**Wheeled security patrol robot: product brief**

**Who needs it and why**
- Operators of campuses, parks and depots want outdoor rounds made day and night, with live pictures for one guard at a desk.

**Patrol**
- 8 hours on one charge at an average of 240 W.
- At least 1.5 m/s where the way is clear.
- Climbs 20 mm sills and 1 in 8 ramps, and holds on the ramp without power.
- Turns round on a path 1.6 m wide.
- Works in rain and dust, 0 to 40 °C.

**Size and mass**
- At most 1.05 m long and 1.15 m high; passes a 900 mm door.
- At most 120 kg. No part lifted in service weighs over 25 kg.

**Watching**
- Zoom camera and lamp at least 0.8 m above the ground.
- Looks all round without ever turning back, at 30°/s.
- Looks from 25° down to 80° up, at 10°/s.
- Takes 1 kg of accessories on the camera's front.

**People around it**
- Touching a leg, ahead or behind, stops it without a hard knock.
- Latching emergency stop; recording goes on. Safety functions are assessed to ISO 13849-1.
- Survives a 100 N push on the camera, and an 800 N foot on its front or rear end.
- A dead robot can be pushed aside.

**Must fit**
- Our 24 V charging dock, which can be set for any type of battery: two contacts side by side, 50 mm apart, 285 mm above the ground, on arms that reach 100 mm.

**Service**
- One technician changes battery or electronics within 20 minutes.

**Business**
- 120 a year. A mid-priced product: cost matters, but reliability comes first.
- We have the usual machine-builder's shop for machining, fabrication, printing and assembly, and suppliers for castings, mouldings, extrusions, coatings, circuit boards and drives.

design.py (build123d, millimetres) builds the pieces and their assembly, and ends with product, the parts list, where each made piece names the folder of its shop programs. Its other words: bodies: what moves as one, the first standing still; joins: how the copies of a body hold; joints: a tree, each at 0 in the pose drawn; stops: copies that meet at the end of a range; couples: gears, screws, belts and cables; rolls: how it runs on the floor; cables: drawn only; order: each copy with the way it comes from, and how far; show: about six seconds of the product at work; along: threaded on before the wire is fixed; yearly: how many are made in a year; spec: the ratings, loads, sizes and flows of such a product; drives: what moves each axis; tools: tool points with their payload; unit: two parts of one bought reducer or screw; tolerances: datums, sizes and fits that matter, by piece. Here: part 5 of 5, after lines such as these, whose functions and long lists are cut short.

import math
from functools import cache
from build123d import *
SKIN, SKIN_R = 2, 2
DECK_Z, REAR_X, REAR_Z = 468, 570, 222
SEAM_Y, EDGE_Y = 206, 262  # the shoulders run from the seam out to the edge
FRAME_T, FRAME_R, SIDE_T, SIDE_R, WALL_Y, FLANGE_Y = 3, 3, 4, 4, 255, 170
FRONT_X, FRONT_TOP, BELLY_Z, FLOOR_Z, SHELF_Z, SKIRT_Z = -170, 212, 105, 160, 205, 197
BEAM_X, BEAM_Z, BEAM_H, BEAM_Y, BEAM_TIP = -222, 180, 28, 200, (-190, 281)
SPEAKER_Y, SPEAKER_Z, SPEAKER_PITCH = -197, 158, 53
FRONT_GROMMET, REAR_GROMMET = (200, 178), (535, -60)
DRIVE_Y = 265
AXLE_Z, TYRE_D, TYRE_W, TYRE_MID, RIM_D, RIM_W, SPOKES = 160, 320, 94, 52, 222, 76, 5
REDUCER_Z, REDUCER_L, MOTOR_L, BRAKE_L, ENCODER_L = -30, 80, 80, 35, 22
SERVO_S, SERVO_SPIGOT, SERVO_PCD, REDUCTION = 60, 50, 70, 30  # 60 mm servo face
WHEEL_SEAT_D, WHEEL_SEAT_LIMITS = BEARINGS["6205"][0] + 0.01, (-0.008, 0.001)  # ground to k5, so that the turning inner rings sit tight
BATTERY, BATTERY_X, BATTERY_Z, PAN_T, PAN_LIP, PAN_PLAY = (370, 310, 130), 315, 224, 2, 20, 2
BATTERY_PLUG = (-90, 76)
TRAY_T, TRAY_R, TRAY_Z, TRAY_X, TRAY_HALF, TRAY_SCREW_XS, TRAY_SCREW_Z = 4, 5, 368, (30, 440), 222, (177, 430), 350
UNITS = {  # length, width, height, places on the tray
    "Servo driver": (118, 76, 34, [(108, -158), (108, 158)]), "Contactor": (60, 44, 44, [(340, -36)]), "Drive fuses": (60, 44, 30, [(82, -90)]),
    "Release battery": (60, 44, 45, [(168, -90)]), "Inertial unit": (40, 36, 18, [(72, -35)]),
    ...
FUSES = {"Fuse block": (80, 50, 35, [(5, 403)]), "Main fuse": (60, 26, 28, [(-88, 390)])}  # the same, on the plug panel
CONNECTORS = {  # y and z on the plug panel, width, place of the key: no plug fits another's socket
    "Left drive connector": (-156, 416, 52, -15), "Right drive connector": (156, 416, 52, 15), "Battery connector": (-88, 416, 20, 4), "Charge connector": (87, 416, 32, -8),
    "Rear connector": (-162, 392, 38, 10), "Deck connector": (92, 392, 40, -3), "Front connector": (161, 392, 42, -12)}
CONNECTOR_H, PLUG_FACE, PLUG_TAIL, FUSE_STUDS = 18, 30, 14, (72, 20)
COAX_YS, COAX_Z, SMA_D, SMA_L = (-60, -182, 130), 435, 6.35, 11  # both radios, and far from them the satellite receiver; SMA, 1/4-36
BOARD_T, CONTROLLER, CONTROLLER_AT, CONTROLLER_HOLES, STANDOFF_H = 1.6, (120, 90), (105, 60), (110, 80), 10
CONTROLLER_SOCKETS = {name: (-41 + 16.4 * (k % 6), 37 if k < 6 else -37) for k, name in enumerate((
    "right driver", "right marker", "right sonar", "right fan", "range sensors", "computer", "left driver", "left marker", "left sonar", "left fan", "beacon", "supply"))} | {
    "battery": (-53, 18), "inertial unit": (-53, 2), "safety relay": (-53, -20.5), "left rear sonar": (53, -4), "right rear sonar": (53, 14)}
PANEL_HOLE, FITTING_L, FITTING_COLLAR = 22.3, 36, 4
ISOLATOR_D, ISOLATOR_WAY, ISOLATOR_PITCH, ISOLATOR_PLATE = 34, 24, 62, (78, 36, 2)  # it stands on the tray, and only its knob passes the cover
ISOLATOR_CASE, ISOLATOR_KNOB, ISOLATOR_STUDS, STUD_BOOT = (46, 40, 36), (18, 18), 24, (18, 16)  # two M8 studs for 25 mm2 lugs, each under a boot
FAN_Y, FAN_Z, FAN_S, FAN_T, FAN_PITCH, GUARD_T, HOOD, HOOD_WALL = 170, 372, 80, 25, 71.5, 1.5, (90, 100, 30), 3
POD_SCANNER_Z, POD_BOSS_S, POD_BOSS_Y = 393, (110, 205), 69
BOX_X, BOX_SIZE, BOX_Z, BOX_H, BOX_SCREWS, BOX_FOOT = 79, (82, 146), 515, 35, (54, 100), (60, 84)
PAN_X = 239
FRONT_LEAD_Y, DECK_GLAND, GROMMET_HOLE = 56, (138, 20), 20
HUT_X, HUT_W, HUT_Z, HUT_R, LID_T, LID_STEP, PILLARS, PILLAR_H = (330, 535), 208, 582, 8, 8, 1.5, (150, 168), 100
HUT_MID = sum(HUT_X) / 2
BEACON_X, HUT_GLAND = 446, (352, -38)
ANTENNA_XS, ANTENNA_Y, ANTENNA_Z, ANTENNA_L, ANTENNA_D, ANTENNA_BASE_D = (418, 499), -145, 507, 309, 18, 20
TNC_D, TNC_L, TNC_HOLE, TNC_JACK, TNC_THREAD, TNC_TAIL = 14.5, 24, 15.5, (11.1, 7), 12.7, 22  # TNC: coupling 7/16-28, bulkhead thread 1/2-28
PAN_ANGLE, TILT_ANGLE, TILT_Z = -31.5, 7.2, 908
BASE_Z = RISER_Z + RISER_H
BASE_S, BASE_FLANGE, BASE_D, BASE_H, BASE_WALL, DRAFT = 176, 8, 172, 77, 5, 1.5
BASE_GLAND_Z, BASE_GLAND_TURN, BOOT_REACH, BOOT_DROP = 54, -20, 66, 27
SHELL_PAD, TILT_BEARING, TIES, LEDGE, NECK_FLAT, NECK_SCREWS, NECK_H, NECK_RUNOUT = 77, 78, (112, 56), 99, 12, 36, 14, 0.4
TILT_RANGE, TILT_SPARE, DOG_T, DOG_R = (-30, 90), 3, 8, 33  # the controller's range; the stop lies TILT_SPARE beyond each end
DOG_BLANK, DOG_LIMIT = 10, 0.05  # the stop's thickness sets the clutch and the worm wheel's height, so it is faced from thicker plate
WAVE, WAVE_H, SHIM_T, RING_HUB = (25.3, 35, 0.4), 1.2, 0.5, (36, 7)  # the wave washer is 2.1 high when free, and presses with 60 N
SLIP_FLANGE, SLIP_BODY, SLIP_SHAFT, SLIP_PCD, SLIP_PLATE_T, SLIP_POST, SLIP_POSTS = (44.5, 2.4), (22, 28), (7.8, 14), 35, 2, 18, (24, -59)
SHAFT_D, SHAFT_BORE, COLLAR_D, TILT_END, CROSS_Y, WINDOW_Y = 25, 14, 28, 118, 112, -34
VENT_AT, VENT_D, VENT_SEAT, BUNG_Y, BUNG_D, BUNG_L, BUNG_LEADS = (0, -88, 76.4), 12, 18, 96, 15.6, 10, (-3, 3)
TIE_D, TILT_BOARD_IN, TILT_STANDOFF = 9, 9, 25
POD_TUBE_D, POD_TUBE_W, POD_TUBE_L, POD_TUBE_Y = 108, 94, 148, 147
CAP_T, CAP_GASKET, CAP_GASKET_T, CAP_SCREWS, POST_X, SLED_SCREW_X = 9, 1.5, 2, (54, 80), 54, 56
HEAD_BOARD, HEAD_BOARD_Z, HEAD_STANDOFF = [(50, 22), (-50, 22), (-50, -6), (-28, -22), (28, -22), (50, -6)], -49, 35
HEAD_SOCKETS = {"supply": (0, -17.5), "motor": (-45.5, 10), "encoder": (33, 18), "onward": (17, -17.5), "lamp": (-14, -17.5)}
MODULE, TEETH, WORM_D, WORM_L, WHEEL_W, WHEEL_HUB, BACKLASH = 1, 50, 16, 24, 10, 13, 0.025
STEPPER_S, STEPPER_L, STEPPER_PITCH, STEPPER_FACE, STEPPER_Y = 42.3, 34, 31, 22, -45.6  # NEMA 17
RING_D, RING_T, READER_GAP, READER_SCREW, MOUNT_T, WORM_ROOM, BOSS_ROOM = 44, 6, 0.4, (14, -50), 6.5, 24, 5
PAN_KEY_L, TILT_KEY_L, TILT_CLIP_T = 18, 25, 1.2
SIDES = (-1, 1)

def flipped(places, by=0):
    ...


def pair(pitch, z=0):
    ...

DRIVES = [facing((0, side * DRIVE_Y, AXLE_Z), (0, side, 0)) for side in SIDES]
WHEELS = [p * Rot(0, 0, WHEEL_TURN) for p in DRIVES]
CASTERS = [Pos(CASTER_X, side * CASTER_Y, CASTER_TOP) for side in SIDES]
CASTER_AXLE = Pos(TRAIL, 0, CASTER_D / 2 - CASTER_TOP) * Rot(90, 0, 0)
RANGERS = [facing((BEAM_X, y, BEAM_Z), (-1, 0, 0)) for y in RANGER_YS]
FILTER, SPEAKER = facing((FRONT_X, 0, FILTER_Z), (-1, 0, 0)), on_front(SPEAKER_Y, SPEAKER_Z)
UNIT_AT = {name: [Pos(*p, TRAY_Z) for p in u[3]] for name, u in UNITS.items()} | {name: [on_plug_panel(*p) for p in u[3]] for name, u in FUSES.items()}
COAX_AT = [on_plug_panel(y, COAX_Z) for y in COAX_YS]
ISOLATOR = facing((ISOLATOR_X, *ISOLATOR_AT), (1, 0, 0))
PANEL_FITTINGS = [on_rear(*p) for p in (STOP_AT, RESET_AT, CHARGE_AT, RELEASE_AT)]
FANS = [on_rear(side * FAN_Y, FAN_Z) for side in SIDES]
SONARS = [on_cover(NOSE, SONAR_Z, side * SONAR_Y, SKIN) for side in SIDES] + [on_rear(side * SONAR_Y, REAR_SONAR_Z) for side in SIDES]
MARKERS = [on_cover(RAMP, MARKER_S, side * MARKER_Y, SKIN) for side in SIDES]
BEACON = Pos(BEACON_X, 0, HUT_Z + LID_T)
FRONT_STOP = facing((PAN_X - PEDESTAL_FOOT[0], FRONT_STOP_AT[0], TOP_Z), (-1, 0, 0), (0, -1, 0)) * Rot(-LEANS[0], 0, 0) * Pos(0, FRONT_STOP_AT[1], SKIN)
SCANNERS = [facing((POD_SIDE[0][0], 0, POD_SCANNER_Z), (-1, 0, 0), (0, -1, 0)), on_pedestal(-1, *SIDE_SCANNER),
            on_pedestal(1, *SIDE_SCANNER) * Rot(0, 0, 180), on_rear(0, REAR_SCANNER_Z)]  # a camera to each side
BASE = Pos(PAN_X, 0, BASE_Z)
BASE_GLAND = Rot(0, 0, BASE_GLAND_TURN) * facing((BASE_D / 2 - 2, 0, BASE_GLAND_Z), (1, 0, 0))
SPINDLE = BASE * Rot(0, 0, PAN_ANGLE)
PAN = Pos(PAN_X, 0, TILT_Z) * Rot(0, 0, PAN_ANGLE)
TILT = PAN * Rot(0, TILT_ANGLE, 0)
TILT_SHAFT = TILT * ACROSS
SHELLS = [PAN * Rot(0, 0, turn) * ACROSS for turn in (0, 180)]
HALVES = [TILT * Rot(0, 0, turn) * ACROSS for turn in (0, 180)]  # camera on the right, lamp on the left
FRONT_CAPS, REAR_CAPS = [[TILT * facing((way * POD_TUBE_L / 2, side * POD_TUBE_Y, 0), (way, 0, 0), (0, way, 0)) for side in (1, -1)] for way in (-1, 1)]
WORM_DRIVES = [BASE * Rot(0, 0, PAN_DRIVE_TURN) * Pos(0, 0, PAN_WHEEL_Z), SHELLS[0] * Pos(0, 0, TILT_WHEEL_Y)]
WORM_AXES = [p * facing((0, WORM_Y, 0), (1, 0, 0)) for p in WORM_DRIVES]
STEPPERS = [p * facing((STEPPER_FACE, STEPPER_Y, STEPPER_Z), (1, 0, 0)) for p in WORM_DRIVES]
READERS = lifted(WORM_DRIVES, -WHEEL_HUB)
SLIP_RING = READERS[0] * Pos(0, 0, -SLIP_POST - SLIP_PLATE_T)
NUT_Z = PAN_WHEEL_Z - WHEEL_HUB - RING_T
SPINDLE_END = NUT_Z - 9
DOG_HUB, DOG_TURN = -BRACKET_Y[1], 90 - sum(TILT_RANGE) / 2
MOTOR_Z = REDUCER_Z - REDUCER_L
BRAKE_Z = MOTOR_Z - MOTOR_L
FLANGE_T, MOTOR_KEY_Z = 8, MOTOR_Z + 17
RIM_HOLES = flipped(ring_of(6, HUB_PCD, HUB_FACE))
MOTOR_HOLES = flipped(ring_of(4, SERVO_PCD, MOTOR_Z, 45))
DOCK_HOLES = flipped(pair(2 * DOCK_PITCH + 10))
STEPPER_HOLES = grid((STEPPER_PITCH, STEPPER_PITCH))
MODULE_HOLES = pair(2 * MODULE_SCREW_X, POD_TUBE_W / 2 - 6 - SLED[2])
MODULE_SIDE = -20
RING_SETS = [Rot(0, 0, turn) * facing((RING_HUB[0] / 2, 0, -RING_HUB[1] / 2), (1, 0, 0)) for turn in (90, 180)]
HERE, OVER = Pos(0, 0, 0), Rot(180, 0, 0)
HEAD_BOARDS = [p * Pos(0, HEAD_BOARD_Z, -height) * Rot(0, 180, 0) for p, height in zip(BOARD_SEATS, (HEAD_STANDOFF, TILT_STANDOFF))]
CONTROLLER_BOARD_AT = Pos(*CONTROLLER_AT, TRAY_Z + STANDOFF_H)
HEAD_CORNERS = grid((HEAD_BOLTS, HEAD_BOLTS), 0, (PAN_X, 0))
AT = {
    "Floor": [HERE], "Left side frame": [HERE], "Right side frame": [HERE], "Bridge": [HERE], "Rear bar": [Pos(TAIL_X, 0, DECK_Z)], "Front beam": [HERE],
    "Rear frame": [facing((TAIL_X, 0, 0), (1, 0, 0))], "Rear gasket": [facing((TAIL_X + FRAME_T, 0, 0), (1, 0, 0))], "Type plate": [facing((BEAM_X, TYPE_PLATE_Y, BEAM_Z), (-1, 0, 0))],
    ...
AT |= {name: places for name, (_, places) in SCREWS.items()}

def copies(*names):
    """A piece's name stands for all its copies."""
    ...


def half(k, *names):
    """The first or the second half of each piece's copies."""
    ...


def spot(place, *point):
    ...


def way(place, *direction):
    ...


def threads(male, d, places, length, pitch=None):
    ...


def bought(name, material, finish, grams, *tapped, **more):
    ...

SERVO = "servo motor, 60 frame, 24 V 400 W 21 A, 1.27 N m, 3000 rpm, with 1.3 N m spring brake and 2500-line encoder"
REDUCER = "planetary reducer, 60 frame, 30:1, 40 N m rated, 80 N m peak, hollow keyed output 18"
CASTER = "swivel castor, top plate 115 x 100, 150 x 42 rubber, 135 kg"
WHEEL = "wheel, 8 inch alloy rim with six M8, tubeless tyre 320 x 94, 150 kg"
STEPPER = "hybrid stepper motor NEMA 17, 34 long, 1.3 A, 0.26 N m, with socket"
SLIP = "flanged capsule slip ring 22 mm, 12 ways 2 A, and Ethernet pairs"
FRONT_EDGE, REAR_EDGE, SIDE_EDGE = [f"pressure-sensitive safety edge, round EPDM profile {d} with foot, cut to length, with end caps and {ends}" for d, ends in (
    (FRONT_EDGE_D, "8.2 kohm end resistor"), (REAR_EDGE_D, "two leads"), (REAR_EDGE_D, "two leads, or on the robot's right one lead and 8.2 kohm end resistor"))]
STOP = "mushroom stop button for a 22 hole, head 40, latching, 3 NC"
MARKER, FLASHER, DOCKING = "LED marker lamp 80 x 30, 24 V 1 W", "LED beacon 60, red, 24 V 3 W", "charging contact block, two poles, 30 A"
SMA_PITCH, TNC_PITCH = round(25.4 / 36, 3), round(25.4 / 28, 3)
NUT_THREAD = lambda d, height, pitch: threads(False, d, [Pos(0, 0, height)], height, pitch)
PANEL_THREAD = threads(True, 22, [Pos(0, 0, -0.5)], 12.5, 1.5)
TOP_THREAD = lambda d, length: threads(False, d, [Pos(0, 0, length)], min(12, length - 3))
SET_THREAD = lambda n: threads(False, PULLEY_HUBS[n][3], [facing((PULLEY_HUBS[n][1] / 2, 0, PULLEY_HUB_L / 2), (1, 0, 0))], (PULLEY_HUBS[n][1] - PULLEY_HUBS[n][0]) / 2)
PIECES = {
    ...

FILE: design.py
    "Antenna": bought("glass-fibre rod antenna 310, with a TNC plug in its foot", "glass fibre", "black plastic", 130, threads(False, TNC_JACK[0], flipped([HERE], -TNC_L), TNC_JACK[1], TNC_PITCH)),
    "Antenna saddle": bought("two-hole saddle clip for 20 mm pipe, stainless", "stainless steel 304", "stainless steel", 20, flexible=True),
    "Satellite antenna": bought("satellite antenna 46, self-adhesive", "abs", "black plastic", 40),
    "Lid pillar": bought("hexagon standoff M4 x 100, male-female, brass", "brass", "brass", 35, TOP_THREAD(4, PILLAR_H), threads(True, 4, [HERE], 8)),
    "Controller standoff": bought("hexagon standoff M3 x 10, male-female, brass", "brass", "brass", 2, TOP_THREAD(3, STANDOFF_H), threads(True, 3, [HERE], 5)),
    "Corner standoff": bought("hexagon standoff M3 x 7, male-female, stainless", "stainless steel 303", "stainless steel", 1.3, TOP_THREAD(3, EDGE_Y - WALL_Y), threads(True, 3, [HERE], 4)),
    "Slip ring post": bought("hexagon standoff M3 x 18, male-female, brass", "brass", "brass", 3.5, TOP_THREAD(3, SLIP_POST), threads(True, 3, [HERE], 6)),
    "Head standoff": bought("hexagon standoff M4 x 35, female-female, brass", "brass", "brass", 11, TOP_THREAD(4, HEAD_STANDOFF), threads(False, 4, [OVER], 12)),
    "Housing post": bought("hexagon post M4 x 8 for a sun shield", "pa6", "white plastic", 0.5, threads(True, 4, [HERE], 4)),
    "Stop button": bought(STOP, "pa6", "black plastic", 14, PANEL_THREAD), "Stop button head": bought(STOP, "pa6", "red plastic", 14), "Stop button contacts": bought(STOP, "pa6", "grey plastic", 28),
    "Reset button": bought("push button 22 mm, 1 NO", "pa6", "blue plastic", 25, PANEL_THREAD),
    "Isolator": bought("battery isolator switch 22 mm, 200 A, sealed, with two booted M8 studs", "pa6", "black plastic", 150, threads(True, 22, [Pos(0, 0, FITTING_COLLAR)], FITTING_COLLAR + 1.5, 1.5)),
    "Isolator nut": bought("knurled round panel nut M22 x 1.5, 34 across", "brass", "nickel", 17, NUT_THREAD(22, FITTING_COLLAR, 1.5)),
    "Charge socket": bought("charging socket 22 mm with cap, 3 poles, 30 A", "zinc", "black plastic", 50, PANEL_THREAD),
    "Release switch": bought("key switch 22 mm, 1 NO and 2 positively opening NC, 3 A", "zinc", "chrome", 60, PANEL_THREAD),
    "Panel nut": bought("panel nut M22 x 1.5", "pa6", "grey plastic", 3, NUT_THREAD(22, 6, 1.5)),
    "Fan": bought("axial fan 80 x 80 x 25, 24 V 2 W, 64 m3/h", "pbt", "black plastic", 85), "Fan guard": bought("finger guard for an 80 fan", "steel", "zinc steel", 22),
    "Dock block": bought(DOCKING, "pa6", "black plastic", 80, threads(False, 4, DOCK_HOLES, 9)), "Dock contact": bought(DOCKING, "brass", "brass", 35),

    "Front edge": bought(FRONT_EDGE, "rubber", "black rubber", 330), "Front plug": bought(FRONT_EDGE, "rubber", "black rubber", 8),
    "Rear edge": bought(REAR_EDGE, "rubber", "black rubber", 235), "Rear plug": bought(REAR_EDGE, "rubber", "black rubber", 5),
    "Side edge": bought(SIDE_EDGE, "rubber", "black rubber", 38), "Side plug": bought(SIDE_EDGE, "rubber", "black rubber", 5),
    "Caster plate": bought(CASTER, "steel", "zinc steel", 520), "Caster fork": bought(CASTER, "steel", "zinc steel", 640),
    "Caster hub": bought(CASTER, "aluminium", "#c8962c paint", 420), "Caster tyre": bought(CASTER, "rubber", "#55565a rubber", 340),
    "Rim": bought(WHEEL, "aluminium", "#c9ccd4 paint", 1210, threads(False, 8, RIM_HOLES, 12.5)), "Tyre": bought(WHEEL, "rubber", "#2a2a2e rubber", 1600),
    "Hub cap": bought("push-in centre cap 48 for a 40 bore", "abs", "chrome", 4, flexible=True),
    "Wheel bore circlip": bought("bore circlip DIN 472 52 x 2, groove 55 x 2.15", "spring steel", "blackened spring steel", 9, flexible=True),
    **{name: bought("shaft circlip DIN 471 25 x 1.2, groove 23.9 x 1.3", "spring steel", "blackened spring steel", 2, flexible=True) for name in ("Wheel shaft circlip", "Tilt circlip")},
    "Pan circlip": bought("bore snap ring SB 37, groove 38.2 x 1.6", "spring steel", "blackened spring steel", 3, flexible=True),
    "Worm circlip": bought("bore circlip DIN 472 19 x 1, groove 20 x 1.1", "spring steel", "blackened spring steel", 0.8, flexible=True),
    **{name: bought(f"rotary shaft seal {size} x 7, type A, nbr", "rubber", "black rubber", grams) for name, size, grams in (("Wheel seal", "35 x 52", 18), ("Pan seal", "28 x 40", 10), ("Tilt seal", "25 x 40", 12))},
    **{name: bought(f"parallel key DIN6885 A {size}, steel C45", "steel C45", "bright steel", grams)
       for name, size, grams in (("Stub key", "6 x 6 x 25", 7), ("Hub key", "8 x 7 x 20", 8), ("Motor key", "5 x 5 x 20", 4), ("Worm wheel key", f"6 x 6 x {PAN_KEY_L}", 5), ("Tilt key", f"6 x 6 x {TILT_KEY_L}", 7))},
    "Reducer case": bought(REDUCER, "steel", "blackened steel", 900, threads(False, 5, MOTOR_HOLES, 12)),
    "Reducer output": bought(REDUCER, "steel", "bright steel", 340), "Reducer input": bought(REDUCER, "steel", "bright steel", 70),
    "Motor stator": bought(SERVO, "aluminium", "black paint", 1000), "Motor rotor": bought(SERVO, "steel", "bright steel", 420),
    "Motor brake": bought(SERVO, "steel", "black paint", 420), "Motor encoder": bought(SERVO, "aluminium", "black plastic", 110),
    "Slip ring stator": bought(SLIP, "pa6", "black plastic", 22), "Slip ring rotor": bought(SLIP, "pa6", "black plastic", 5),
    "Slip ring coupling": bought("rubber bush 7.5 x 14.3 x 9", "rubber", "black rubber", 1.2),
    "Ring nut": bought("self-locking bearing nut KM5, M25 x 1.5", "steel", "bright steel", 28, NUT_THREAD(SHAFT_D, 7, 1.5)),
    "Stepper": bought(STEPPER, "laminated steel", "black paint", 216, threads(False, 3, STEPPER_HOLES, 4.5)), "Stepper shaft": bought(STEPPER, "stainless steel 303", "ground steel", 4),
    "Motor pulley": bought("timing pulley GT2, 20 teeth, 6 mm belt, bore 5", "aluminium 6061", "aluminium", 6, SET_THREAD(20)),
    "Worm pulley": bought("timing pulley GT2, 40 teeth, 6 mm belt, bore 8", "aluminium 6061", "aluminium", 15, SET_THREAD(40)),
    "Belt": bought("timing belt round-tooth 2 mm, 6 wide, endless, 140 long, 70 teeth", "rubber", "black rubber", 1, flexible=True),
    "Encoder ring": bought("magnetic code ring 44 x 25 x 6", "steel", "blackened steel", 45), "Encoder reader": bought("absolute magnetic encoder read head, 5 V, SSI", "pa6", "black plastic", 6),
    "Tilt encoder ring": bought("magnetic code ring 44 x 25 x 6, with hub for two set screws", "steel", "blackened steel", 72, threads(False, 4, RING_SETS, (RING_HUB[0] - SHAFT_D) / 2)),
    "Camera": bought("zoom block camera, 30x, 24 V 6 W, Ethernet", "aluminium", "black paint", 380, threads(False, 4, MODULE_HOLES, 7)),
    "Lamp": bought("LED spot lamp module, 7 lenses, 24 V 12 W", "aluminium", "aluminium", 420, threads(False, 4, MODULE_HOLES, 7)),
    "Camera glass": bought("coated window glass 54 x 3", "glass", "clear", 17)}
PIECES["Pan spindle"]["threads"] = threads(True, SHAFT_D, [Pos(0, 0, NUT_Z)], NUT_Z - SPINDLE_END, 1.5)

SIDE_NAMES, AXES = ("left", "right"), ("pan", "tilt")
SHELL_NAMES, CLUTCH = ("Head shell", "Cover shell"), ("Clutch hub", "Worm wheel", "Clutch plate", "Clutch spring", "Clutch shim")
BODIES = {
    "chassis": ["Floor-1"],
    **{f"{s} wheel": half(k, "Wheel shaft", "Wheel hub", "Wheel washer", "Rim", "Tyre", "Hub cap", "Wheel bearing inner", "Wheel inner spacer", "Wheel shaft circlip",
                          "Stub key", "Hub key", "Reducer output", "Rim screw", "Hub screw") for k, s in enumerate(SIDE_NAMES)},
    **{f"{s} rotor": half(k, "Motor rotor", "Motor key", "Reducer input") for k, s in enumerate(SIDE_NAMES)},
    **{f"{s} caster": half(k, "Caster fork") for k, s in enumerate(SIDE_NAMES)},
    **{f"{s} caster wheel": half(k, "Caster hub", "Caster tyre") for k, s in enumerate(SIDE_NAMES)},
    "pan": copies("Pan spindle", "Ring nut", "Slip ring rotor", "Slip ring coupling", "Pan inner spacer", "Pan wheel spacer", "Worm wheel key", "Encoder ring", *SHELL_NAMES, "Shell gasket", "Shell tie",
                  "Shell screw", "Tie screw", "Neck screw", "Neck ring", "Head vent", "Tilt seal", "Tilt standoff") + half(0, "Head bearing inner", *CLUTCH)
    + half(1, "Head bearing outer", "Worm bracket", "Bracket dowel", "Worm shim", "Worm bearing outer", "Worm circlip", "Stepper", "Stepper screw", "Belt", "Encoder reader", "Reader screw",
           "Head board", "Head board screw"),
    "tilt": copies("Tilt shaft", "Tilt key", "Tilt stop", "Stop set screw", "Tilt washer", "Tilt shim", "Tilt spacer", "Tilt encoder ring", "Ring screw", "Tilt hub", "Tilt hub screw", "Cross screw", "Camera housing",
                   "Housing post", "Sled", "Sled screw", "Module screw", "Camera", "Lamp", "Cap gasket", "Camera cap", "Lamp cap", "Rear cap", "Cap screw", "Camera glass", "Lamp window",
                   "Tilt circlip", "Camera bung", "Lamp bung", "Desiccant") + half(1, "Head bearing inner", *CLUTCH),
    **{f"{a} worm": half(k, "Worm", "Worm bearing inner", "Worm pulley", "Worm pulley screw") for k, a in enumerate(AXES)},
    **{f"{a} motor": half(k, "Stepper shaft", "Motor pulley", "Motor pulley screw") for k, a in enumerate(AXES)}}


def hinge(name, on, place, axis=None, **more):
    return {"name": name, "type": "hinge", "on": on, "moves": name, "at": spot(place, 0, 0, 0), "axis": axis or way(place), **more}


FORWARD = [0, -1, 0]
TILT_ENDS = [end + side * TILT_SPARE - TILT_ANGLE for end, side in zip(TILT_RANGE, SIDES)]
JOINTS = [
    *[hinge(f"{s} {what}", "chassis", p, FORWARD) for s, p in zip(SIDE_NAMES, DRIVES) for what in ("wheel", "rotor")],
    *[hinge(f"{s} caster", "chassis", p) for s, p in zip(SIDE_NAMES, CASTERS)],
    *[hinge(f"{s} caster wheel", f"{s} caster", p * CASTER_AXLE, FORWARD) for s, p in zip(SIDE_NAMES, CASTERS)],
    hinge("pan", "chassis", BASE), hinge("tilt", "pan", TILT_SHAFT, range=TILT_ENDS),
    *[hinge(f"{a} {what}", on, places[k]) for k, (a, on) in enumerate(zip(AXES, ("chassis", "pan"))) for what, places in (("worm", WORM_AXES), ("motor", STEPPERS))]]


def joined(how, first, *others):
    return [[c, first, how] for c in copies(*others)]


def paired(how, a, b):
    return [[c, d, how] for c, d in zip(copies(*a), copies(*b))]


WALLS = ("Left side frame", "Right side frame")
JOINS = [
    *joined("weld", "Floor-1", *WALLS, "Front beam", "Caster doubler", "Battery stop", "Battery lug", "Rear frame"), *joined("weld", "Battery tray-1", "Battery stop", "Battery lug", "Rear frame"),
    *joined("weld", "Bridge-1", *WALLS), *joined("weld", "Rear bar-1", *WALLS), *joined("weld", "Rear frame-1", *WALLS, "Rear bar"), *paired("weld", ["Drive plate"], WALLS),
    *joined("weld", "Front bumper-1", *WALLS), *joined("weld", "Rear bumper-1", "Caster doubler"), *joined("weld", "Side bumper-1", "Floor", *WALLS),
    *paired("weld", ["Side panel"], ["Left fender", "Right fender"]), *paired("weld", ["Shoulder trim"], ["Left shoulder", "Right shoulder"]),
    *joined("weld", "Left pedestal-1", "Right pedestal", "Pedestal top"), *joined("weld", "Right pedestal-1", "Pedestal top"), *joined("weld", "Left rear housing-1", "Right rear housing"),
    *paired("snap", ["Front edge", "Rear edge", "Side edge"], ["Front rail", "Rear rail", "Side rail"]), *paired("press", ["Hub cap"], ["Rim"]),
    *joined("press", "Centre cover-1", "Deck nut"), *joined("press", "Bridge-1", "Bridge nut"),
    *paired("press", ["Bezel nut"], [n for n in ("Left pedestal", "Right pedestal", "Rear cover") for _ in SIDES]),
    *joined("press", "Nose pod-1", "Bezel insert"),  # knurled, and melted in with a hot tip
    *paired("press", ["Wheel seal", "Pan seal", "Tilt seal"], ["Wheel housing", "Head base", *SHELL_NAMES]),
    *joined("press", "Head base-1", *half(0, "Bracket dowel")), *joined("press", "Head shell-1", *half(1, "Bracket dowel")), *joined("press", "Slip ring coupling-1", "Pan spindle", "Slip ring rotor"),
    *[j for k in (0, 1) for j in joined("press", f"Wheel shaft-{k + 1}", *half(k, "Wheel bearing inner"))],
    *paired("press", half(1, "Head bearing outer"), SHELL_NAMES), *paired("clamp", ["Antenna saddle"], ["Antenna"]),
    *paired("glue", ["Camera glass", "Lamp window", "Satellite antenna", "Rear gasket", "Type plate"], ["Camera cap", "Lamp cap", "Deck box foot", "Rear frame", "Front beam"]),
    *paired("glue", ["Shell gasket", "Isolator gasket", "Desiccant"], ["Head shell", "Rear cover", "Rear cap"]), *joined("press", "Tilt shaft-1", "Camera bung", "Lamp bung"),
    *joined("glue", "Front edge-1", "Front plug"), *joined("glue", "Rear edge-1", "Rear plug"),
    *[j for k in (0, 1) for j in joined("glue", f"Side edge-{k + 1}", *half(k, "Side plug"))]]


def cable(d, *corners, colour="black", body="chassis"):
    """Straight runs with bends of over three diameters' radius. A corner on another body is (body, point)."""
    bodies = [c[0] if isinstance(c[0], str) else body for c in corners]
    points = [Vector(*(c[1] if isinstance(c[0], str) else c)) for c in corners]
    ways = [(b - a).normalized() for a, b in zip(points, points[1:])]
    through = [(bodies[0], points[0], ways[0])]
    for on, a, b, c, u, w in zip(bodies[1:], points, points[1:], points[2:], ways, ways[1:]):
        back = min(3.3 * d * math.tan(math.radians(u.get_angle(w)) / 2), (b - through[-1][1]).length - 0.5, (c - b).length - 0.5)
        through += [(on, b - u * back, u), (on, b + w * back, w)] if back > 0.5 else [(on, b, w)]
    return {"d": d, "finish": f"{colour} rubber", "through": [[on, [round(v, 2) for v in p], [round(v, 4) + 0 for v in w]] for on, p, w in (*through, (bodies[-1], points[-1], ways[-1]))]}


def socket(name, x, lane, k=0):
    """Out of a socket on a unit of the tray, up to the height of a lane."""
    at = spot(UNIT_AT[name][k], x, 0, UNITS[name][2])
    return [at, (*at[:2], lane)]


def pin(name, lane):
    at = spot(CONTROLLER_BOARD_AT, *CONTROLLER_SOCKETS[name], BOARD_T)
    return [at, (*at[:2], lane)]


def rise(at, lane):
    return [at, (*at[:2], lane)]


def link(d, a, b, **more):
    return cable(d, *a, *b[::-1], **more)


def to_panel(y, z, lane):
    """From a lane over the tray down to the inside of the plug panel."""
    return [(TRAY_X[1] - 72, y, lane), (TRAY_X[1] - 38, y, z), (TRAY_X[1] - PLUG_TAIL, y, z)]


def fused(d, y, end, **more):
    """From the fuse block's inner side to a unit on the tray."""
    (middle, z), = FUSES["Fuse block"][3]
    return cable(d, *end, *to_panel(middle + y, z, end[-1][2]), **more)


def plugged(connector, run, *leads):
    """Each lead, (diameter, its end on the tray, its far end), is parted at a connector of the plug panel. run is the way of their loom."""
    (middle, height, width, _), cables = CONNECTORS[f"{connector.capitalize()} connector"], []
    for k, (d, inner, outer) in enumerate(leads):
        y, z = middle + (width - 12) * (k / (len(leads) - 1) - 0.5), height + (-3, 3)[k % 2] * (len(leads) > 3)
        shift = Vector(0, y - middle, z - height) / 3
        cables += [cable(d, *inner, *to_panel(y, z, inner[-1][2])), cable(d, (TRAY_X[1] + PLUG_FACE, y, z), (LOOM_X, y, z), *[tuple(Vector(p) + shift) for p in run], *outer[::-1])]
    return cables


def coax(k, d, inner, *outer):
    """A 50 ohm lead on each side of a bulkhead in the plug panel."""
    return [cable(d, *inner, *to_panel(COAX_YS[k], COAX_Z, COAX_Z)[1:]), cable(d, *[spot(COAX_AT[k], 0, 0, z) for z in (SMA_L, 40)], *outer)]


def fuse_stud(y):
    """Out of the lower row of terminals on the fuse block's inner side."""
    return [spot(UNIT_AT["Fuse block"][0], y, -6, -z) for z in (PLUG_TAIL, 72)]


def fuse_post(name, y):
    """Out of a terminal on the plug panel's outside."""
    return [spot(UNIT_AT[name][0], y, 0, z) for z in (FUSES[name][2], LOOM_X - TRAY_X[1])]


def behind(place, deep, more=20):
    return [spot(place, 0, 0, -z) for z in (deep, deep + more)]


def head_pin(k, name, height):
    return [spot(HEAD_BOARDS[k], *HEAD_SOCKETS[name], z) for z in (BOARD_T, BOARD_T + height)]


def in_base(*points):
    return [spot(BASE, *p) for p in points]


def in_shell(*points):
    return [spot(SHELLS[0], *p) for p in points]


def round_shaft(name, y):
    """From the tilt board out of the open shell, and behind the shaft to its front."""
    return [*head_pin(1, name, TILT_BOARD_FACE - y), *in_shell((-42, 40, y), (-42, -45, y), (20, -45, y), (43, -16, y))]


def into_housing(y, side, z=0):
    """A loop with slack for the whole tilt, then through the shaft's window and along its bore."""
    loop = [spot(PAN, x, y, h) for x, h in ((-68, -12), (-68, 14), (-44, 14))]
    return loop + [("tilt", spot(TILT, *p)) for p in ((-30, y, z), (0, y, z), (0, side * (POD_TUBE_Y + MODULE_SIDE), z))]


def round_head(r, z):
    return spot(Pos(PAN_X, 0, 0) * Rot(0, 0, BASE_GLAND_TURN), r, 0, z)


HIGH_LANE, MID_LANE, LOW_LANE, DECK_LANE, LOOM_X = 435, 429, 423, 452, 506
PLUG_TOP = BATTERY_Z + BATTERY_PLUG[1] + 13
SLIP_END, TILT_BOARD_FACE = -SLIP_BODY[1], SHELL_PAD - TILT_STANDOFF - BOARD_T
ISOLATOR_STUD = lambda side, drop: [spot(ISOLATOR, side * ISOLATOR_STUDS / 2, -z, -ISOLATOR_PLATE[2] - ISOLATOR_CASE[2] - STUD_BOOT[1] / 2) for z in (STUD_BOOT[0] / 2, drop)]
SUPPLY_PINS = [rise(spot(CONTROLLER_BOARD_AT * p, *CONTROLLER_SOCKETS["supply"], BOARD_T), LOW_LANE) for p in pair(2.5)]  # plus and 0 V of the controller board's JST XH
SERVICE_LOOP = [(LOOM_X + 10, -160, 256), (524, 66, 240), (524, 66, 370)]  # this and the next let the rear cover stand clear while its two plugs are pulled
CHARGE_LOOP = [(LOOM_X + 6, 205, 400), (LOOM_X + 6, 205, 315), (LOOM_X + 6, 80, 315), (LOOM_X + 6, 80, 240)]
ROUND_BRIDGE = lambda x, y: [(x, y, DECK_LANE), (x, FLANGE_Y + 20, DECK_LANE), (LOOM_X - 100, FLANGE_Y + 20, DECK_LANE)]
FROM_GROMMET = lambda y, z: [(-125, y, z), (-85, y, 215)]

# Rails
#   Battery, 25.6 V, 100 A, 160 A peak: plus through the 125 A main fuse and the isolator to the fuse block, minus to its bus, on 25 mm2. Charge socket and dock contacts
#   join it there, fused at 30 A; the charge diode keeps the bare dock contacts dead. Its gauge reports to the controller board by RS485, which sends the robot to its dock.
#   Drives, 25.6 V, 100 A fuse: on 16 mm2 through the contactor to the drive fuses; from there a 40 A fuse and 6 mm2 for each servo driver (21 A at rated torque, 43 A at peak for 3 s).
#   12 V, 10 A, from its converter: computer, network switch and router; the switch feeds the four dome cameras on their Ethernet leads.
#   24 V, 6 A, from its converter: the release battery's charger, and the branch fuses, which guard the boards' tracks, the 3 A plugs and the slip ring's 2 A ways:
#   1 A for the controller board, 2 A for the head's boards, camera and lamp (1.2 A), and 2 A for the safety relay and, through it, the head's motors (1.2 A).
# Loads and inputs
#   Wheel motors, brakes and encoders: a lead each to their servo driver, which the controller board commands by RS485. Braking is capped at 45 N m a wheel, short of tipping.
#   Stop buttons, in series on two channels: safety relay. The drivers brake; then it drops their enable, the contactor and the head's motor supply, and the brakes close, until the reset button is pressed.
#   Safety edges, the rear one in series with the two behind the tyres: safety relay. It stops the drives alike, but the robot may back away by itself, and drives on when the edge is free. The relay reports to the controller board through optocouplers.
#   Speed: the drivers hold 0.3 m/s forward and 0.2 back unless both channels from the safety relay free them. It does so only while each front ultrasonic sensor and the nose camera,
#   on inputs of their own, signal 1.5 m clear; a broken lead or a dead sensor reads as near. The relay mutes the ultrasonic sensors once a second, and stays at creep if an output does not drop.
#   Each of the three covers both tyres from 0.6 m ahead. Slowing from 1.68 m/s takes 0.22 m (130 ms) + 0.27 m, while a walker comes 0.64 m nearer: 1.13 m.
#   Release switch: its two NC contacts open both stop channels at the safety relay, so the robot cannot drive with the key on. Its NO contact then feeds both brakes
#   from the release battery, through both stop buttons' third contacts: a robot with a flat battery can be pushed, and either stop button still closes its brakes.
#   Fans, marker lamps and beacon: outputs of the controller board. Range sensors and inertial unit: its inputs.
#   Speaker and satellite antenna: computer. Rod antennas: router.
#   Head: supply and RS485 come in at the head plug to the pan board, which drives the pan stepper and reads its encoder. They go on through the slip ring to the tilt board,
#   for tilt stepper, tilt encoder, camera and lamp. The camera's Ethernet passes the slip ring too.
# The battery's two heavy leads end in its plug; every other lead that leaves the tray is parted at the plug panel.
# The leads are tied into looms and plugged at each unit; ties and those plugs are left out
CABLES = [
    link(8.5, rise((516, BATTERY_PLUG[0] - 14, PLUG_TOP), 345), fuse_post("Main fuse", -16), colour="red"),
    link(8.5, rise((516, BATTERY_PLUG[0] + 14, PLUG_TOP), 350), fuse_post("Fuse block", -30)),
    link(8.5, fuse_post("Main fuse", 20), ISOLATOR_STUD(-1, 56), colour="red"),
    link(8.5, fuse_post("Fuse block", 30)[:1], ISOLATOR_STUD(1, 45), colour="red"),
    *plugged("charge", CHARGE_LOOP,
             *[(4.5, inner, [*behind(p, 26, 15), (541, p.position.Y, 240)]) for p, inner in zip(AT["Dock contact"], (socket("Charge diode", -20, HIGH_LANE), fuse_stud(10)))],
             (7, fuse_stud(32), behind(PANEL_FITTINGS[2], FITTING_L))),
    fused(4.5, 28, socket("Charge diode", 20, HIGH_LANE), colour="red"), fused(7, -30, socket("Contactor", -6, HIGH_LANE), colour="red"),
    link(7, socket("Contactor", -22, HIGH_LANE), socket("Drive fuses", 22, HIGH_LANE), colour="red"),
    *[link(5, socket("Drive fuses", x, HIGH_LANE), socket("Servo driver", 8, HIGH_LANE, k), colour="red") for k, x in enumerate((-20, 0))],
    *[fused(5, y, socket("Servo driver", 20, MID_LANE, k)) for k, y in enumerate((-20, 18))],
    *[fused(5, y, socket(name, -26, LOW_LANE)) for y, name in ((-10, "Converter 12 V"), (4, "Converter 24 V"))],
    *[link(4, socket("Converter 12 V", x, HIGH_LANE), socket(name, to, HIGH_LANE)) for x, name, to in ((0, "Computer", -60), (12, "Network switch", -42), (24, "Router", -34))],
    link(3, socket("Converter 24 V", 16, LOW_LANE), socket("Branch fuses", -8, LOW_LANE), colour="red"),
    link(2, socket("Branch fuses", -18, LOW_LANE), SUPPLY_PINS[0], colour="red"), link(2, socket("Branch fuses", 4, HIGH_LANE), socket("Safety relay", -45, HIGH_LANE), colour="red"),
    link(2, socket("Converter 24 V", -10, LOW_LANE), SUPPLY_PINS[1]), link(2, socket("Converter 24 V", 6, HIGH_LANE), socket("Safety relay", -42, HIGH_LANE)),  # their 0 V returns
    link(3, socket("Converter 24 V", -18, MID_LANE), socket("Release battery", 0, MID_LANE)),
    *[link(3, socket("Release battery", x, LOW_LANE), socket("Servo driver", 32, LOW_LANE, k)) for k, x in enumerate((-20, -10))],
    *[link(4, pin(f"{s} driver", LOW_LANE), socket("Servo driver", -6, LOW_LANE, k)) for k, s in enumerate(SIDE_NAMES)],
    *[link(4, socket("Safety relay", x, HIGH_LANE), socket("Servo driver", 42, HIGH_LANE, k)) for k, x in enumerate((-34, -26))],
    link(4, socket("Safety relay", -18, HIGH_LANE), socket("Contactor", -14, HIGH_LANE)), link(4, socket("Safety relay", -10, HIGH_LANE), pin("safety relay", HIGH_LANE)),
    link(3, socket("Inertial unit", 0, 408), pin("inertial unit", 408)), link(4, pin("computer", HIGH_LANE), socket("Computer", -48, HIGH_LANE)),
    link(5, socket("Computer", 20, HIGH_LANE), socket("Network switch", 20, HIGH_LANE)), link(5, socket("Router", -18, MID_LANE), socket("Network switch", 38, MID_LANE)),
    *[c for k, (s, side) in enumerate(zip(SIDE_NAMES, SIDES)) for c in plugged(f"{s} drive", [(LOOM_X + 8, side * 205, 320), (100, side * 205, 320)], *[
        (d, socket("Servo driver", x, lane, k), rise((0, side * (DRIVE_Y + z), AXLE_Z + SERVO_S / 2 + 4), 250))
        for d, x, lane, z in ((8, -48, HIGH_LANE, (MOTOR_Z - FLANGE_T + BRAKE_Z) / 2), (4, -34, MID_LANE, BRAKE_Z - BRAKE_L / 2), (5, -22, LOW_LANE, BRAKE_Z - BRAKE_L - ENCODER_L / 2))])],
    *plugged("front", [(LOOM_X, 228, 300), (60, 228, 300)],
             *[(3, pin(f"{s} marker", LOW_LANE), behind(p, 0, 30)) for p, s in zip(MARKERS, SIDE_NAMES)],
             *[(4, pin(f"{s} sonar", MID_LANE), behind(p, 32, 60)) for p, s in zip(SONARS, SIDE_NAMES)],
             *[(3, pin("range sensors", LOW_LANE), [*behind(p, 0, 18 + 6 * k), (BEAM_X + 18 + 6 * k, y, FRONT_GROMMET[1]), *FROM_GROMMET(y, FRONT_GROMMET[1])])
               for k, p in enumerate(RANGERS) for y in [FRONT_GROMMET[0] + 3.5 * (1 - k)]],
             (3, socket("Safety relay", 0, MID_LANE), [*[(x, FRONT_GROMMET[0], z) for x, z in ((-228, 158.2), (-222, 160.5), (-196, 160.5), (-183, 174))], *FROM_GROMMET(FRONT_GROMMET[0], 174)]),
             (3, socket("Computer", -36, MID_LANE), [spot(SPEAKER, 0, 0, 33), *rise(spot(SPEAKER, 0, 0, 65), 250)]),
             (5, socket("Network switch", -26, MID_LANE), [spot(SCANNERS[0], 0, 18, -20), (-40, 0, POD_SCANNER_Z + 18)]),
             (3, socket("Safety relay", 7, MID_LANE), [spot(SCANNERS[0], -6, 18, -20), (-40, 6, POD_SCANNER_Z + 18)])),
    *plugged("rear", SERVICE_LOOP,
             (5, socket("Safety relay", 42, HIGH_LANE), behind(PANEL_FITTINGS[0], 47)), (4, socket("Safety relay", 34, HIGH_LANE), behind(PANEL_FITTINGS[1], FITTING_L)),
             (4, socket("Safety relay", 29, HIGH_LANE), behind(PANEL_FITTINGS[3] * Pos(-4, 0, 0), FITTING_L)),  # the key's NC contacts
             (3, socket("Release battery", 10, MID_LANE), behind(PANEL_FITTINGS[0] * Pos(12, 0, 0), 47)),  # the stop button's third contact
             (4, socket("Release battery", 20, MID_LANE), behind(PANEL_FITTINGS[3] * Pos(4, 0, 0), FITTING_L)), (5, socket("Network switch", -18, MID_LANE), behind(SCANNERS[3], 20)),
             *[(3, pin(f"{s} fan", LOW_LANE), behind(p, SKIN + FAN_T)) for p, s in zip(FANS, SIDE_NAMES)],
             *[(4, pin(f"{s} rear sonar", LOW_LANE), [*behind(p, 32), (520, p.position.Y, 372)]) for p, s in zip(SONARS[2:], SIDE_NAMES)]),
    *plugged("battery", [],
             (4, pin("battery", LOW_LANE), rise((LOOM_X, BATTERY_PLUG[0] - 24, PLUG_TOP), 350)),
             (3, socket("Safety relay", 14, MID_LANE), [*[(x, REAR_GROMMET[1], z) for x, z in ((645, 186.9), (640, 183), (REAR_GROMMET[0], 183), (REAR_GROMMET[0], 216))], *rise((530, -200, 216), 340)])),
    cable(3, *[(x, -50, z) for x, z in ((645, 186.9), (640, 183), (450, 183), (395, 150), (214, 150))], (214, -261, 150)),  # from the rear edge to the left tyre's
    cable(3, (207, -261, 150), (207, 261, 150)),  # and on to the right tyre's
    *coax(0, 5, socket("Router", -6, COAX_Z), (480, -105, DECK_LANE), (ANTENNA_XS[0], -105, DECK_LANE), (ANTENNA_XS[0], ANTENNA_Y + TNC_JACK[0] / 2, DECK_LANE)),
    *coax(1, 5, socket("Router", -28, COAX_Z), (530, -182, DECK_LANE), (530, ANTENNA_Y, DECK_LANE), (ANTENNA_XS[1] + TNC_JACK[0] / 2, ANTENNA_Y, DECK_LANE)),
    *coax(2, 3, socket("Computer", -24, COAX_Z), (480, FLANGE_Y + 20, DECK_LANE), *ROUND_BRIDGE(BOX_X, 0)[::-1], spot(AT["Satellite antenna"][0], 0, 0, 0)),
    *plugged("deck", [(LOOM_X, 104, DECK_LANE)],
             *[(5, socket("Network switch", x, MID_LANE), [*behind(p, 20, 35), (PAN_X, side * 10, 520), *ROUND_BRIDGE(PAN_X, side * 10)]) for p, side, x in zip(SCANNERS[1:], SIDES, (-10, -2))],
             (5, socket("Safety relay", 19, HIGH_LANE), [*behind(FRONT_STOP, 47), (PAN_X - 14, 0, 520), *ROUND_BRIDGE(PAN_X - 14, 0)]),  # the front stop button's three contacts
             (3, pin("beacon", MID_LANE), [spot(BEACON, 0, 0, 0), (BEACON_X, 0, DECK_LANE)]),
             (8, socket("Network switch", 8, MID_LANE), [spot(SLIP_RING, 0, -3, SLIP_END), (PAN_X - 3, 0, 595), (208, FRONT_LEAD_Y, 595), (208, FRONT_LEAD_Y, 651), (151, FRONT_LEAD_Y, 651),
                                                        (143, 40, 570), (*DECK_GLAND, 510), *ROUND_BRIDGE(*DECK_GLAND)]),
             (8, socket("Branch fuses", 16, MID_LANE), [*[round_head(BASE_D / 2 - 2 + BOOT_REACH, BASE_Z + BASE_GLAND_Z - BOOT_DROP - z) for z in (0, 14)], (*HUT_GLAND, 700), (*HUT_GLAND, 540),
                                                         (HUT_MID - 10, -6, 505), (HUT_MID - 10, -6, DECK_LANE)])),
    *[cable(3, *socket(name, x, HIGH_LANE), *to_panel(*CONNECTORS["Deck connector"][:2], HIGH_LANE)) for name, x in (("Safety relay", 24), ("Computer", 40), ("Converter 24 V", 26), ("Release battery", 5))],  # the head's motor supply, RS485 and 0 V return; the front stop button's third contact
    cable(3, spot(BASE * BASE_GLAND, 0, 0, -8), *in_base((40, -58, BASE_GLAND_Z), (40, -58, 15)), *head_pin(0, "supply", 18)[::-1]),
    cable(4, *head_pin(0, "motor", 16), *in_base((-20, 56, 18)), *behind(STEPPERS[0], STEPPER_L, 33)[::-1]),
    cable(3, *head_pin(0, "encoder", 47.4), *[spot(READERS[0], x, -45, -RING_T / 2) for x in (38, READER_SCREW[0] + 5)]),
    cable(4, *head_pin(0, "onward", 18), *in_base((29.5, 0, -20), (29.5, 0, -80)), *behind(SLIP_RING * Pos(0, 3, 0), -SLIP_END, 21)[::-1]),
    cable(4, spot(PAN, 2, 0, NUT_Z + BASE_Z - TILT_Z), *in_shell((-2, -74, 0), (-42, -74, 0), (-42, 50, 0)), *head_pin(1, "supply", TILT_BOARD_FACE)[::-1], body="pan"),
    cable(4, *head_pin(1, "motor", 17), *behind(STEPPERS[1], STEPPER_L, 33)[::-1], body="pan"),
    cable(3, *head_pin(1, "encoder", TILT_BOARD_FACE + 21), *in_shell((33, -36, -21)), *behind(READERS[1] * Pos(0, -36, 0), RING_T, 11)[::-1], body="pan"),
    cable(4, *round_shaft("onward", WINDOW_Y + 1), *into_housing(WINDOW_Y + 1, 1, BUNG_LEADS[0]), body="pan"),
    cable(4, *round_shaft("lamp", WINDOW_Y - 5), *into_housing(WINDOW_Y - 5, -1), body="pan"),
    cable(4, *[spot(PAN, *p) for p in ((-2, 0, NUT_Z + BASE_Z - TILT_Z), (-2, 0, -77), (-28, -16, -66), (-43, -20, -16))], *into_housing(WINDOW_Y + 8, 1, BUNG_LEADS[1]), body="pan")]


def put(names, direction, travel):
    return [{"put": copies(*names) if isinstance(names, list) else copies(names), "from": direction, "travel": travel}]


def along(names, travel, *direction):
    """Each copy comes along its own z axis, or along another of its directions."""
    steps = {}
    for c in copies(*names) if isinstance(names, list) else copies(names):
        name, number = c.rsplit("-", 1)
        steps.setdefault(tuple(way(AT[name][int(number) - 1], *direction)), []).append(c)
    return [{"put": cs, "from": list(w), "travel": travel} for w, cs in steps.items()]


def in_turn(names, direction, travel):
    return [step for c in copies(*names) for step in put(c, direction, travel)]


def first(*names):
    return [{"put": copies(*names)}]


def group(name, steps, direction=None, travel=0, **more):
    return [{"group": name, "steps": steps}, {"put": [f"@{name}"], **({"from": direction, "travel": travel} if direction else more)}]


UP, DOWN, BACK, FRONT, LEFT, RIGHT, BEHIND = [0, 0, 1], [0, 0, -1], [1, 0, 0], [-1, 0, 0], [0, -1, 0], [0, 1, 0], (0, 0, -1)
OUT = (LEFT, RIGHT)


def bearing(where, number, direction, travel):
    return put([f"{where} bearing inner-{number}", f"{where} bearing outer-{number}"], direction, travel)


def cartridge(k):
    of, out, back = lambda *names: half(k, *names), OUT[k], OUT[1 - k]
    return group(f"{SIDE_NAMES[k]} drive", [
        *first(*of("Wheel housing")), *bearing("Wheel", 2 * k + 1, out, 80), *in_turn(of("Wheel outer spacer", "Wheel inner spacer"), out, 70), *bearing("Wheel", 2 * k + 2, out, 50),
        *in_turn(of("Wheel bore circlip", "Wheel seal"), out, 30), *put(of("Wheel shaft"), out, 120), *put(of("Wheel shaft circlip"), back, 50), {"put": of("Stub key"), "path": [way(WHEELS[k], 5, 0, 0), way(WHEELS[k], 0, 0, -40)]}, *along(of("Hub key"), 45),
        *put(of("Reducer case", "Reducer input", "Reducer output"), back, 50), *along(of("Reducer screw"), 100),
        *group(f"{SIDE_NAMES[k]} motor", [*first(*of("Motor stator", "Motor rotor", "Motor brake", "Motor encoder")), *along(of("Motor key"), 40)], back, 50), *along(of("Motor screw"), 150)],
        out, 320) + along(of("Cartridge screw"), 90)


def wheel(k):
    of = lambda *names: half(k, *names)
    return group(f"{SIDE_NAMES[k]} wheel", [*first(*of("Rim", "Tyre")), *put(of("Wheel hub"), OUT[1 - k], 90), *along(of("Rim screw"), 90)], OUT[k], 120) + in_turn(of("Wheel washer", "Hub screw", "Hub cap"), OUT[k], 60)


def scanner(k):
    return [*along(f"Scanner-{k + 1}", 40), *along(f"Scanner bezel-{k + 1}", 50), *along(copies("Bezel screw")[2 * k:2 * k + 2], 50)]


def pedestal_wall(k):
    name = f"{SIDE_NAMES[k].title()} pedestal"
    return group(name, [*first(name), *along(copies("Bezel nut")[2 * k:2 * k + 2], 20)], OUT[k], 20)


def runner(k):
    return group(f"{SIDE_NAMES[k]} runner", [*first(f"Tray runner-{k + 1}"), *along(f"Tray catch-{k + 1}", 20)], path=[[0, -40 * SIDES[k], 0], [500, 0, 0]])

def worm_drive(k):
    of, axis = lambda *names: half(k, *names), way(WORM_AXES[k])
    return [*first(*of("Worm bracket")), *put(of("Worm shim"), axis, 70), *bearing("Worm", 2 * k + 1, axis, 70), *put(of("Worm"), axis, 70), *bearing("Worm", 2 * k + 2, axis, 40), *put(of("Worm circlip"), axis, 30),
            *put(of("Stepper", "Stepper shaft"), way(WORM_AXES[k], *BEHIND), 90), *along(of("Stepper screw"), 30), *put(of("Motor pulley", "Worm pulley"), axis, 25),
            *along(of("Motor pulley screw", "Worm pulley screw"), 10),
            {"put": of("Belt"), "in_place": "wound"},  # an endless belt, slipped over the pulleys with the motor loose
            *along(of("Encoder reader"), 20, *BEHIND), *along(of("Reader screw"), 20)]


def shell(k):
    return [*first(SHELL_NAMES[k]), *bearing("Head", k + 3, way(SHELLS[k], *BEHIND), 100), *put(f"Tilt seal-{k + 1}", way(SHELLS[k]), 20)]


def housing(k):
    of, module, ahead = lambda *names: half(k, *names), ("Camera", "Lamp")[k], way(TILT, -1, 0, 0)
    cap, glass = (("Camera cap", "Camera glass"), ("Lamp cap", "Lamp window"))[k]
    return [*group(f"{module} housing", [*first(*of("Camera housing")), *along(of("Tilt hub"), 40, *BEHIND), *along(of("Tilt hub screw", "Housing post"), 25)], way(HALVES[k]), 40),
            *along(of("Cross screw"), 80), *group(module, [*first(module), *along(of("Sled"), 20), *along(of("Module screw"), 25)], ahead, 170), *along(of("Sled screw"), 25),
            *along(of("Cap gasket"), 10), *group(cap, [*first(cap), *along(glass, 15, *BEHIND)], ahead, 20),
            *group(f"{module} rear cap", [*first(*of("Rear cap")), *along(of("Desiccant"), 15, *BEHIND)], way(REAR_CAPS[k]), 20), *along(of("Cap screw"), 25)]


TILT_OUT, TILT_IN = way(SHELLS[0]), way(SHELLS[1])
HEAD_ORDER = [
    *first("Head base"), *bearing("Head", 1, UP, 80), *in_turn(["Pan outer spacer", "Pan inner spacer"], UP, 70), *bearing("Head", 2, UP, 30), *in_turn(["Pan circlip", "Pan seal"], UP, 20),
    *along("Head plug", 30), *along("Head standoff", 80), *along("Base screw", 40), *along("Head board-1", 60), *along(half(0, "Head board screw"), 60),
    *group("spindle", [*first("Pan spindle"), *put("Neck ring", DOWN, 120)], UP, 120), *put("Pan wheel spacer", DOWN, 50), {"put": ["Worm wheel key-1"], "path": [way(SPINDLE, 15, 0, 0), [0, 0, -40]]},
    *in_turn([*half(0, *CLUTCH), "Encoder ring", "Ring nut"], DOWN, 45),
    *group("pan drive", worm_drive(0), path=[way(WORM_DRIVES[0], 0, -3.5, 0), [0, 0, -110]]), *along(half(0, "Bracket dowel"), 40), *along("Pan bracket screw", 40),
    *along("Slip ring post", 20), *put("Slip ring coupling", DOWN, 20),
    *group("slip ring", [*first("Slip ring plate"), *put(["Slip ring stator", "Slip ring rotor"], DOWN, 30), *along("Slip ring screw", 40)], DOWN, 30), *along("Post screw", 30),
    *group("driven shell", [
        *shell(0), *put(half(1, "Bracket dowel"), TILT_IN, 100), *along("Head vent", 30),
        *along("Tilt standoff", 100), *along("Head board-2", 70), *along(half(1, "Head board screw"), 70), *group("tilt shaft", [
            *first("Tilt shaft"), *put("Tilt encoder ring", TILT_OUT, 140), *along("Ring screw", 20), *in_turn(half(1, "Clutch shim", "Clutch spring"), TILT_OUT, 140), *along("Tilt key", 30),
            *in_turn([*half(1, "Clutch plate", "Worm wheel", "Clutch hub"), "Tilt stop", "Tilt circlip", "Tilt shim-1", "Tilt washer", "Tilt shim-2", "Tilt spacer"], TILT_OUT, 140), *along("Stop set screw", 20),
            *group("tilt drive", worm_drive(1), way(SHELLS[0], 0, -1, 0), 40)], TILT_IN, 140),
        *along("Shell screw", 50), *put("Shell tie", TILT_IN, 220), *along(half(0, "Tie screw"), 50), *put("Shell gasket", TILT_IN, 140)], TILT_OUT, 240),
    # Every lead in the head is plugged, and the tilt is tried, before the cover shell goes on.
    *along("Neck screw", 130), *group("cover shell", shell(1), TILT_IN, 140),
    *along(half(1, "Tie screw"), 50), *along(["Camera bung", "Lamp bung"], 30), *housing(0), *housing(1)]

ORDER = [
    *group("chassis", [
        *first("Floor"), *put("Caster doubler", DOWN, 40), *put(["Battery stop", "Battery lug"], UP, 40), *put("Battery tray", UP, 80), *put("Front beam", FRONT, 30),
        *[step for k, s in enumerate(SIDE_NAMES) for step in group(f"{s} wall", [*first(f"{s.title()} side frame"), *put(f"Drive plate-{k + 1}", OUT[1 - k], 120)], OUT[k], 140)],
        *group("bridge", [*first("Bridge"), *along("Bridge nut", 40)], UP, 60), *put("Rear bar", UP, 20), *put("Rear frame", UP, 280), *put("Front bumper", FRONT, 80), *put("Rear bumper", BACK, 30), *put("Side bumper", DOWN, 60)]),
    *along("Range sensor", 40), *along("Range sensor screw", 40), *along("Type plate", 20), *along("Grommet", 30), *along("Rear gasket", 20),
    *[{"put": copies(name), "path": [[45, 0, 0], [0, -SPEAKER_Y, 0], [0, 0, 400]]} for name in ("Speaker", "Speaker screw")],
    *[{"put": copies(name), "path": [[-10, 0, 0], [0, 0, -90]]} for name in ("Filter", "Filter spacer", "Filter frame")], *along("Filter screw", 90),
    *put("Front rail", FRONT, 40), *put(["Rear rail", "Side rail"], BACK, 30), *along("Rail screw", 30), *put(["Front edge", "Front plug"], FRONT, 60), *put(["Rear edge", "Rear plug", "Side edge", "Side plug"], BACK, 30),
    *runner(0), *runner(1), *along("Tray screw", 80), *along("Corner standoff", 30),
    *cartridge(0), *cartridge(1), *wheel(0), *wheel(1),
    *[step for k in (0, 1) for step in put(half(k, "Caster plate", "Caster fork", "Caster hub", "Caster tyre"), DOWN, 120)], *along("Caster screw", 200),
    *[step for k, s in enumerate(SIDE_NAMES) for step in group(f"{s} shoulder", [
        *first(f"{s.title()} shoulder"), *put(f"Shoulder trim-{k + 1}", OUT[k], 20), *along(half(k, "Marker lamp", "Marker lens"), 30), *along(half(k, "Marker screw"), 30)], [-0.6, 0, 0.8], 400)],
    *along("Shoulder screw", 40),
    *group("centre cover", [
        *first("Centre cover"), *along("Deck nut", 30), *along(half(0, "Ultrasonic sensor"), 50), *along(half(0, "Sensor nut"), 50), *along("Antenna socket", 30), *along("Antenna nut", 30),
        *put("Cable duct", UP, 20), *along("Duct screw", 30),
        *group("pod", [*first("Nose pod"), *along("Bezel insert", 20), *scanner(0)], [-0.6, 0, 0.8], 80),
        *along("Pod screw", 40)], [-0.8, 0, 0.6], 500), *along("Cover screw", 40),
    *[step for k, s in enumerate(SIDE_NAMES) for step in group(f"{s} side", [*first(f"Side panel-{k + 1}"), *put(f"{s.title()} fender", OUT[k], 20)], OUT[k], 130)], *along("Panel screw", 80),
    *put("Top plate", UP, 50), *along("Duct bolt", 60), *along("Top plate screw", 50), *along("Cable gland-2", 30), *put("Pedestal foot", UP, 40), *along("Foot screw", 60),
    *group("pedestal", [*first("Pedestal top"), *pedestal_wall(0), *pedestal_wall(1), *along("Pedestal grommet", 20), *scanner(1), *scanner(2),
                         *along(half(1, "Stop button", "Stop button head"), 60), *along("Panel nut-5", 50), *along("Stop button contacts-2", 30, *BEHIND)], UP, 60), *along("Pedestal screw", 40),
    *put("Deck box foot", UP, 40), *along("Box foot screw", 60), *put("Satellite antenna", UP, 20), *put("Deck box", UP, 50), *along("Box screw", 50), *put("Lid pillar", UP, 30),
    *group("rear housing", [*first("Left rear housing"), *put("Right rear housing", RIGHT, 20), *along("Antenna bracket", 20), *along("Bracket screw", 30), *along("Clamp plate", 20),
                            *along("Clamp plate screw", 20)], UP, 200),
    *group("lid", [*first("Rear lid"), *along(["Beacon", "Beacon lens"], 20), *along("Beacon screw", 30), *along("Cable gland-1", 30)], UP, 100), *along("Lid screw", 100),
    *put("Antenna washer", LEFT, 40), *put("Antenna", UP, 180), *along("Antenna saddle", 40), *along("Saddle screw", 40),
    *put("Head plate", UP, 30), *along("Head plate screw", 30),
    *put("Head floor", UP, 30), *put(["Head riser", "Head spacer"], UP, 60),
    *group("head", HEAD_ORDER, UP, 130), *[{"put": [c], "path": [[0, 0, 57], [2 * (p.position.X - PAN_X), 2 * p.position.Y, 0]]} for c, p in zip(copies("Head bolt"), HEAD_CORNERS)],
    # Battery and tray slide in last, each by itself, and come out so for service: behind the rear cover, two screws and their plugs free either.
    *put("Battery", BACK, 540), *along("Battery screw", 120),
    *group("electronics", [*first("Electronics tray"), *put([*UNITS, "Controller standoff"], UP, 70), *put([*FUSES, *CONNECTORS, "Coax bulkhead"], BACK, 40), *along(["Unit screw", "Coax nut"], 70),
                           *along("Isolator post", 20), *group("isolator", [*first("Isolator plate"), *along("Isolator", 50, *BEHIND), *along("Isolator nut", 50)], BACK, 50), *along("Isolator screw", 30),
                           *put("Controller board", UP, 60), *along("Controller screw", 60)], BACK, 560), {"put": copies("Thumb screw"), "path": [[0, 0, 15], [200, 0, 0]]},
    *group("rear cover", [
        *first("Rear cover"), *along(copies("Bezel nut")[4:], 20), *scanner(3), *along(half(0, "Stop button", "Stop button head"), 60), *along(["Reset button", "Isolator gasket", "Charge socket", "Release switch"], 80),
        *along(copies("Panel nut")[:4], 50), *along("Stop button contacts-1", 30, *BEHIND), *along(half(1, "Ultrasonic sensor"), 50), *along(half(1, "Sensor nut"), 50),
        *along("Fan hood", 20), *along("Fan", 50), *along("Fan guard", 20), *along("Fan screw", 80), *along(["Dock block", "Dock contact"], 60), *along("Dock screw", 60)],
        turn={"at": [REAR_X, 0, SHELF_Z + 1], "axis": RIGHT, "angle": 20}, path=[[0, 0, 15], [140, 0, 0]]), *along("Rear cover screw", 80), *along("Corner screw", 30)]

product = {
    "name": "Wheeled security patrol robot", "yearly": 120, "pieces": PIECES, "bodies": BODIES, "joins": JOINS, "joints": JOINTS,
    "stops": [{"joint": "tilt", "at": at, "between": ["Tilt stop-1", "Worm bracket-2"]} for at in TILT_ENDS],
    "couples": [
        *[{"follows": f"{s} rotor", "drive": f"{s} wheel", "ratio": REDUCTION, "between": half(k, "Reducer input", "Reducer output"), "unit": True} for k, s in enumerate(SIDE_NAMES)],
        *[{"follows": f"{a} worm", "drive": a, "ratio": -TEETH, "between": half(k, "Worm", "Worm wheel")} for k, a in enumerate(AXES)],
        *[{"follows": f"{a} motor", "drive": f"{a} worm", "between": half(k, "Motor pulley", "Worm pulley"), "belt": f"Belt-{k + 1}"} for k, a in enumerate(AXES)]],
    "drives": [
        *[{"joint": f"{s} wheel", "by": half(k, "Motor stator", "Motor rotor"), "rated": 34, "peak": 70, "speed": 600, "brake": True} for k, s in enumerate(SIDE_NAMES)],
        *[{"joint": a, "by": half(k, "Stepper", "Stepper shaft"), "rated": 3.5, "peak": 6, "speed": speed} for k, (a, speed) in enumerate(zip(AXES, (35, 12)))]],
    "tools": [{"on": "Camera cap-1", "at": spot(FRONT_CAPS[0], 0, 0, CAP_GASKET + CAP_T), "payload_kg": 1}],  # camera and lamp are drawn; this is room for sun shields and a wiper
    "rolls": {"along": [-1, 0, 0], "wheels": [[f"{s} {what}", f"{tyre}-{k + 1}"] for k, s in enumerate(SIDE_NAMES) for what, tyre in (("wheel", "Tyre"), ("caster wheel", "Caster tyre"))]},
    "cables": CABLES, "order": ORDER,
    "tolerances": {"Wheel shaft": {"features": [{"at": [0, WHEEL_SEAT_D / 2, 0], "size": WHEEL_SEAT_LIMITS, "ra": 0.8}]},
                   "Tilt stop": {"datums": [[0, DOG_HUB, 0]], "features": [{"at": [0, DOG_HUB, DOG_T], "place": DOG_LIMIT}]}},
    "show": [{"move": {"roll": 450, "pan": -PAN_ANGLE}, "seconds": 2}, {"move": {"pan": 110, "tilt": -25}, "seconds": 1.5}, {"move": {"pan": -30, "tilt": 50}, "seconds": 2},
             {"move": {"roll": 0, "pan": 0, "tilt": 0}, "seconds": 2}],
    "spec": {"grams": 100000, "volts": 25.6, "watts": 240, "run_hours": 8}}
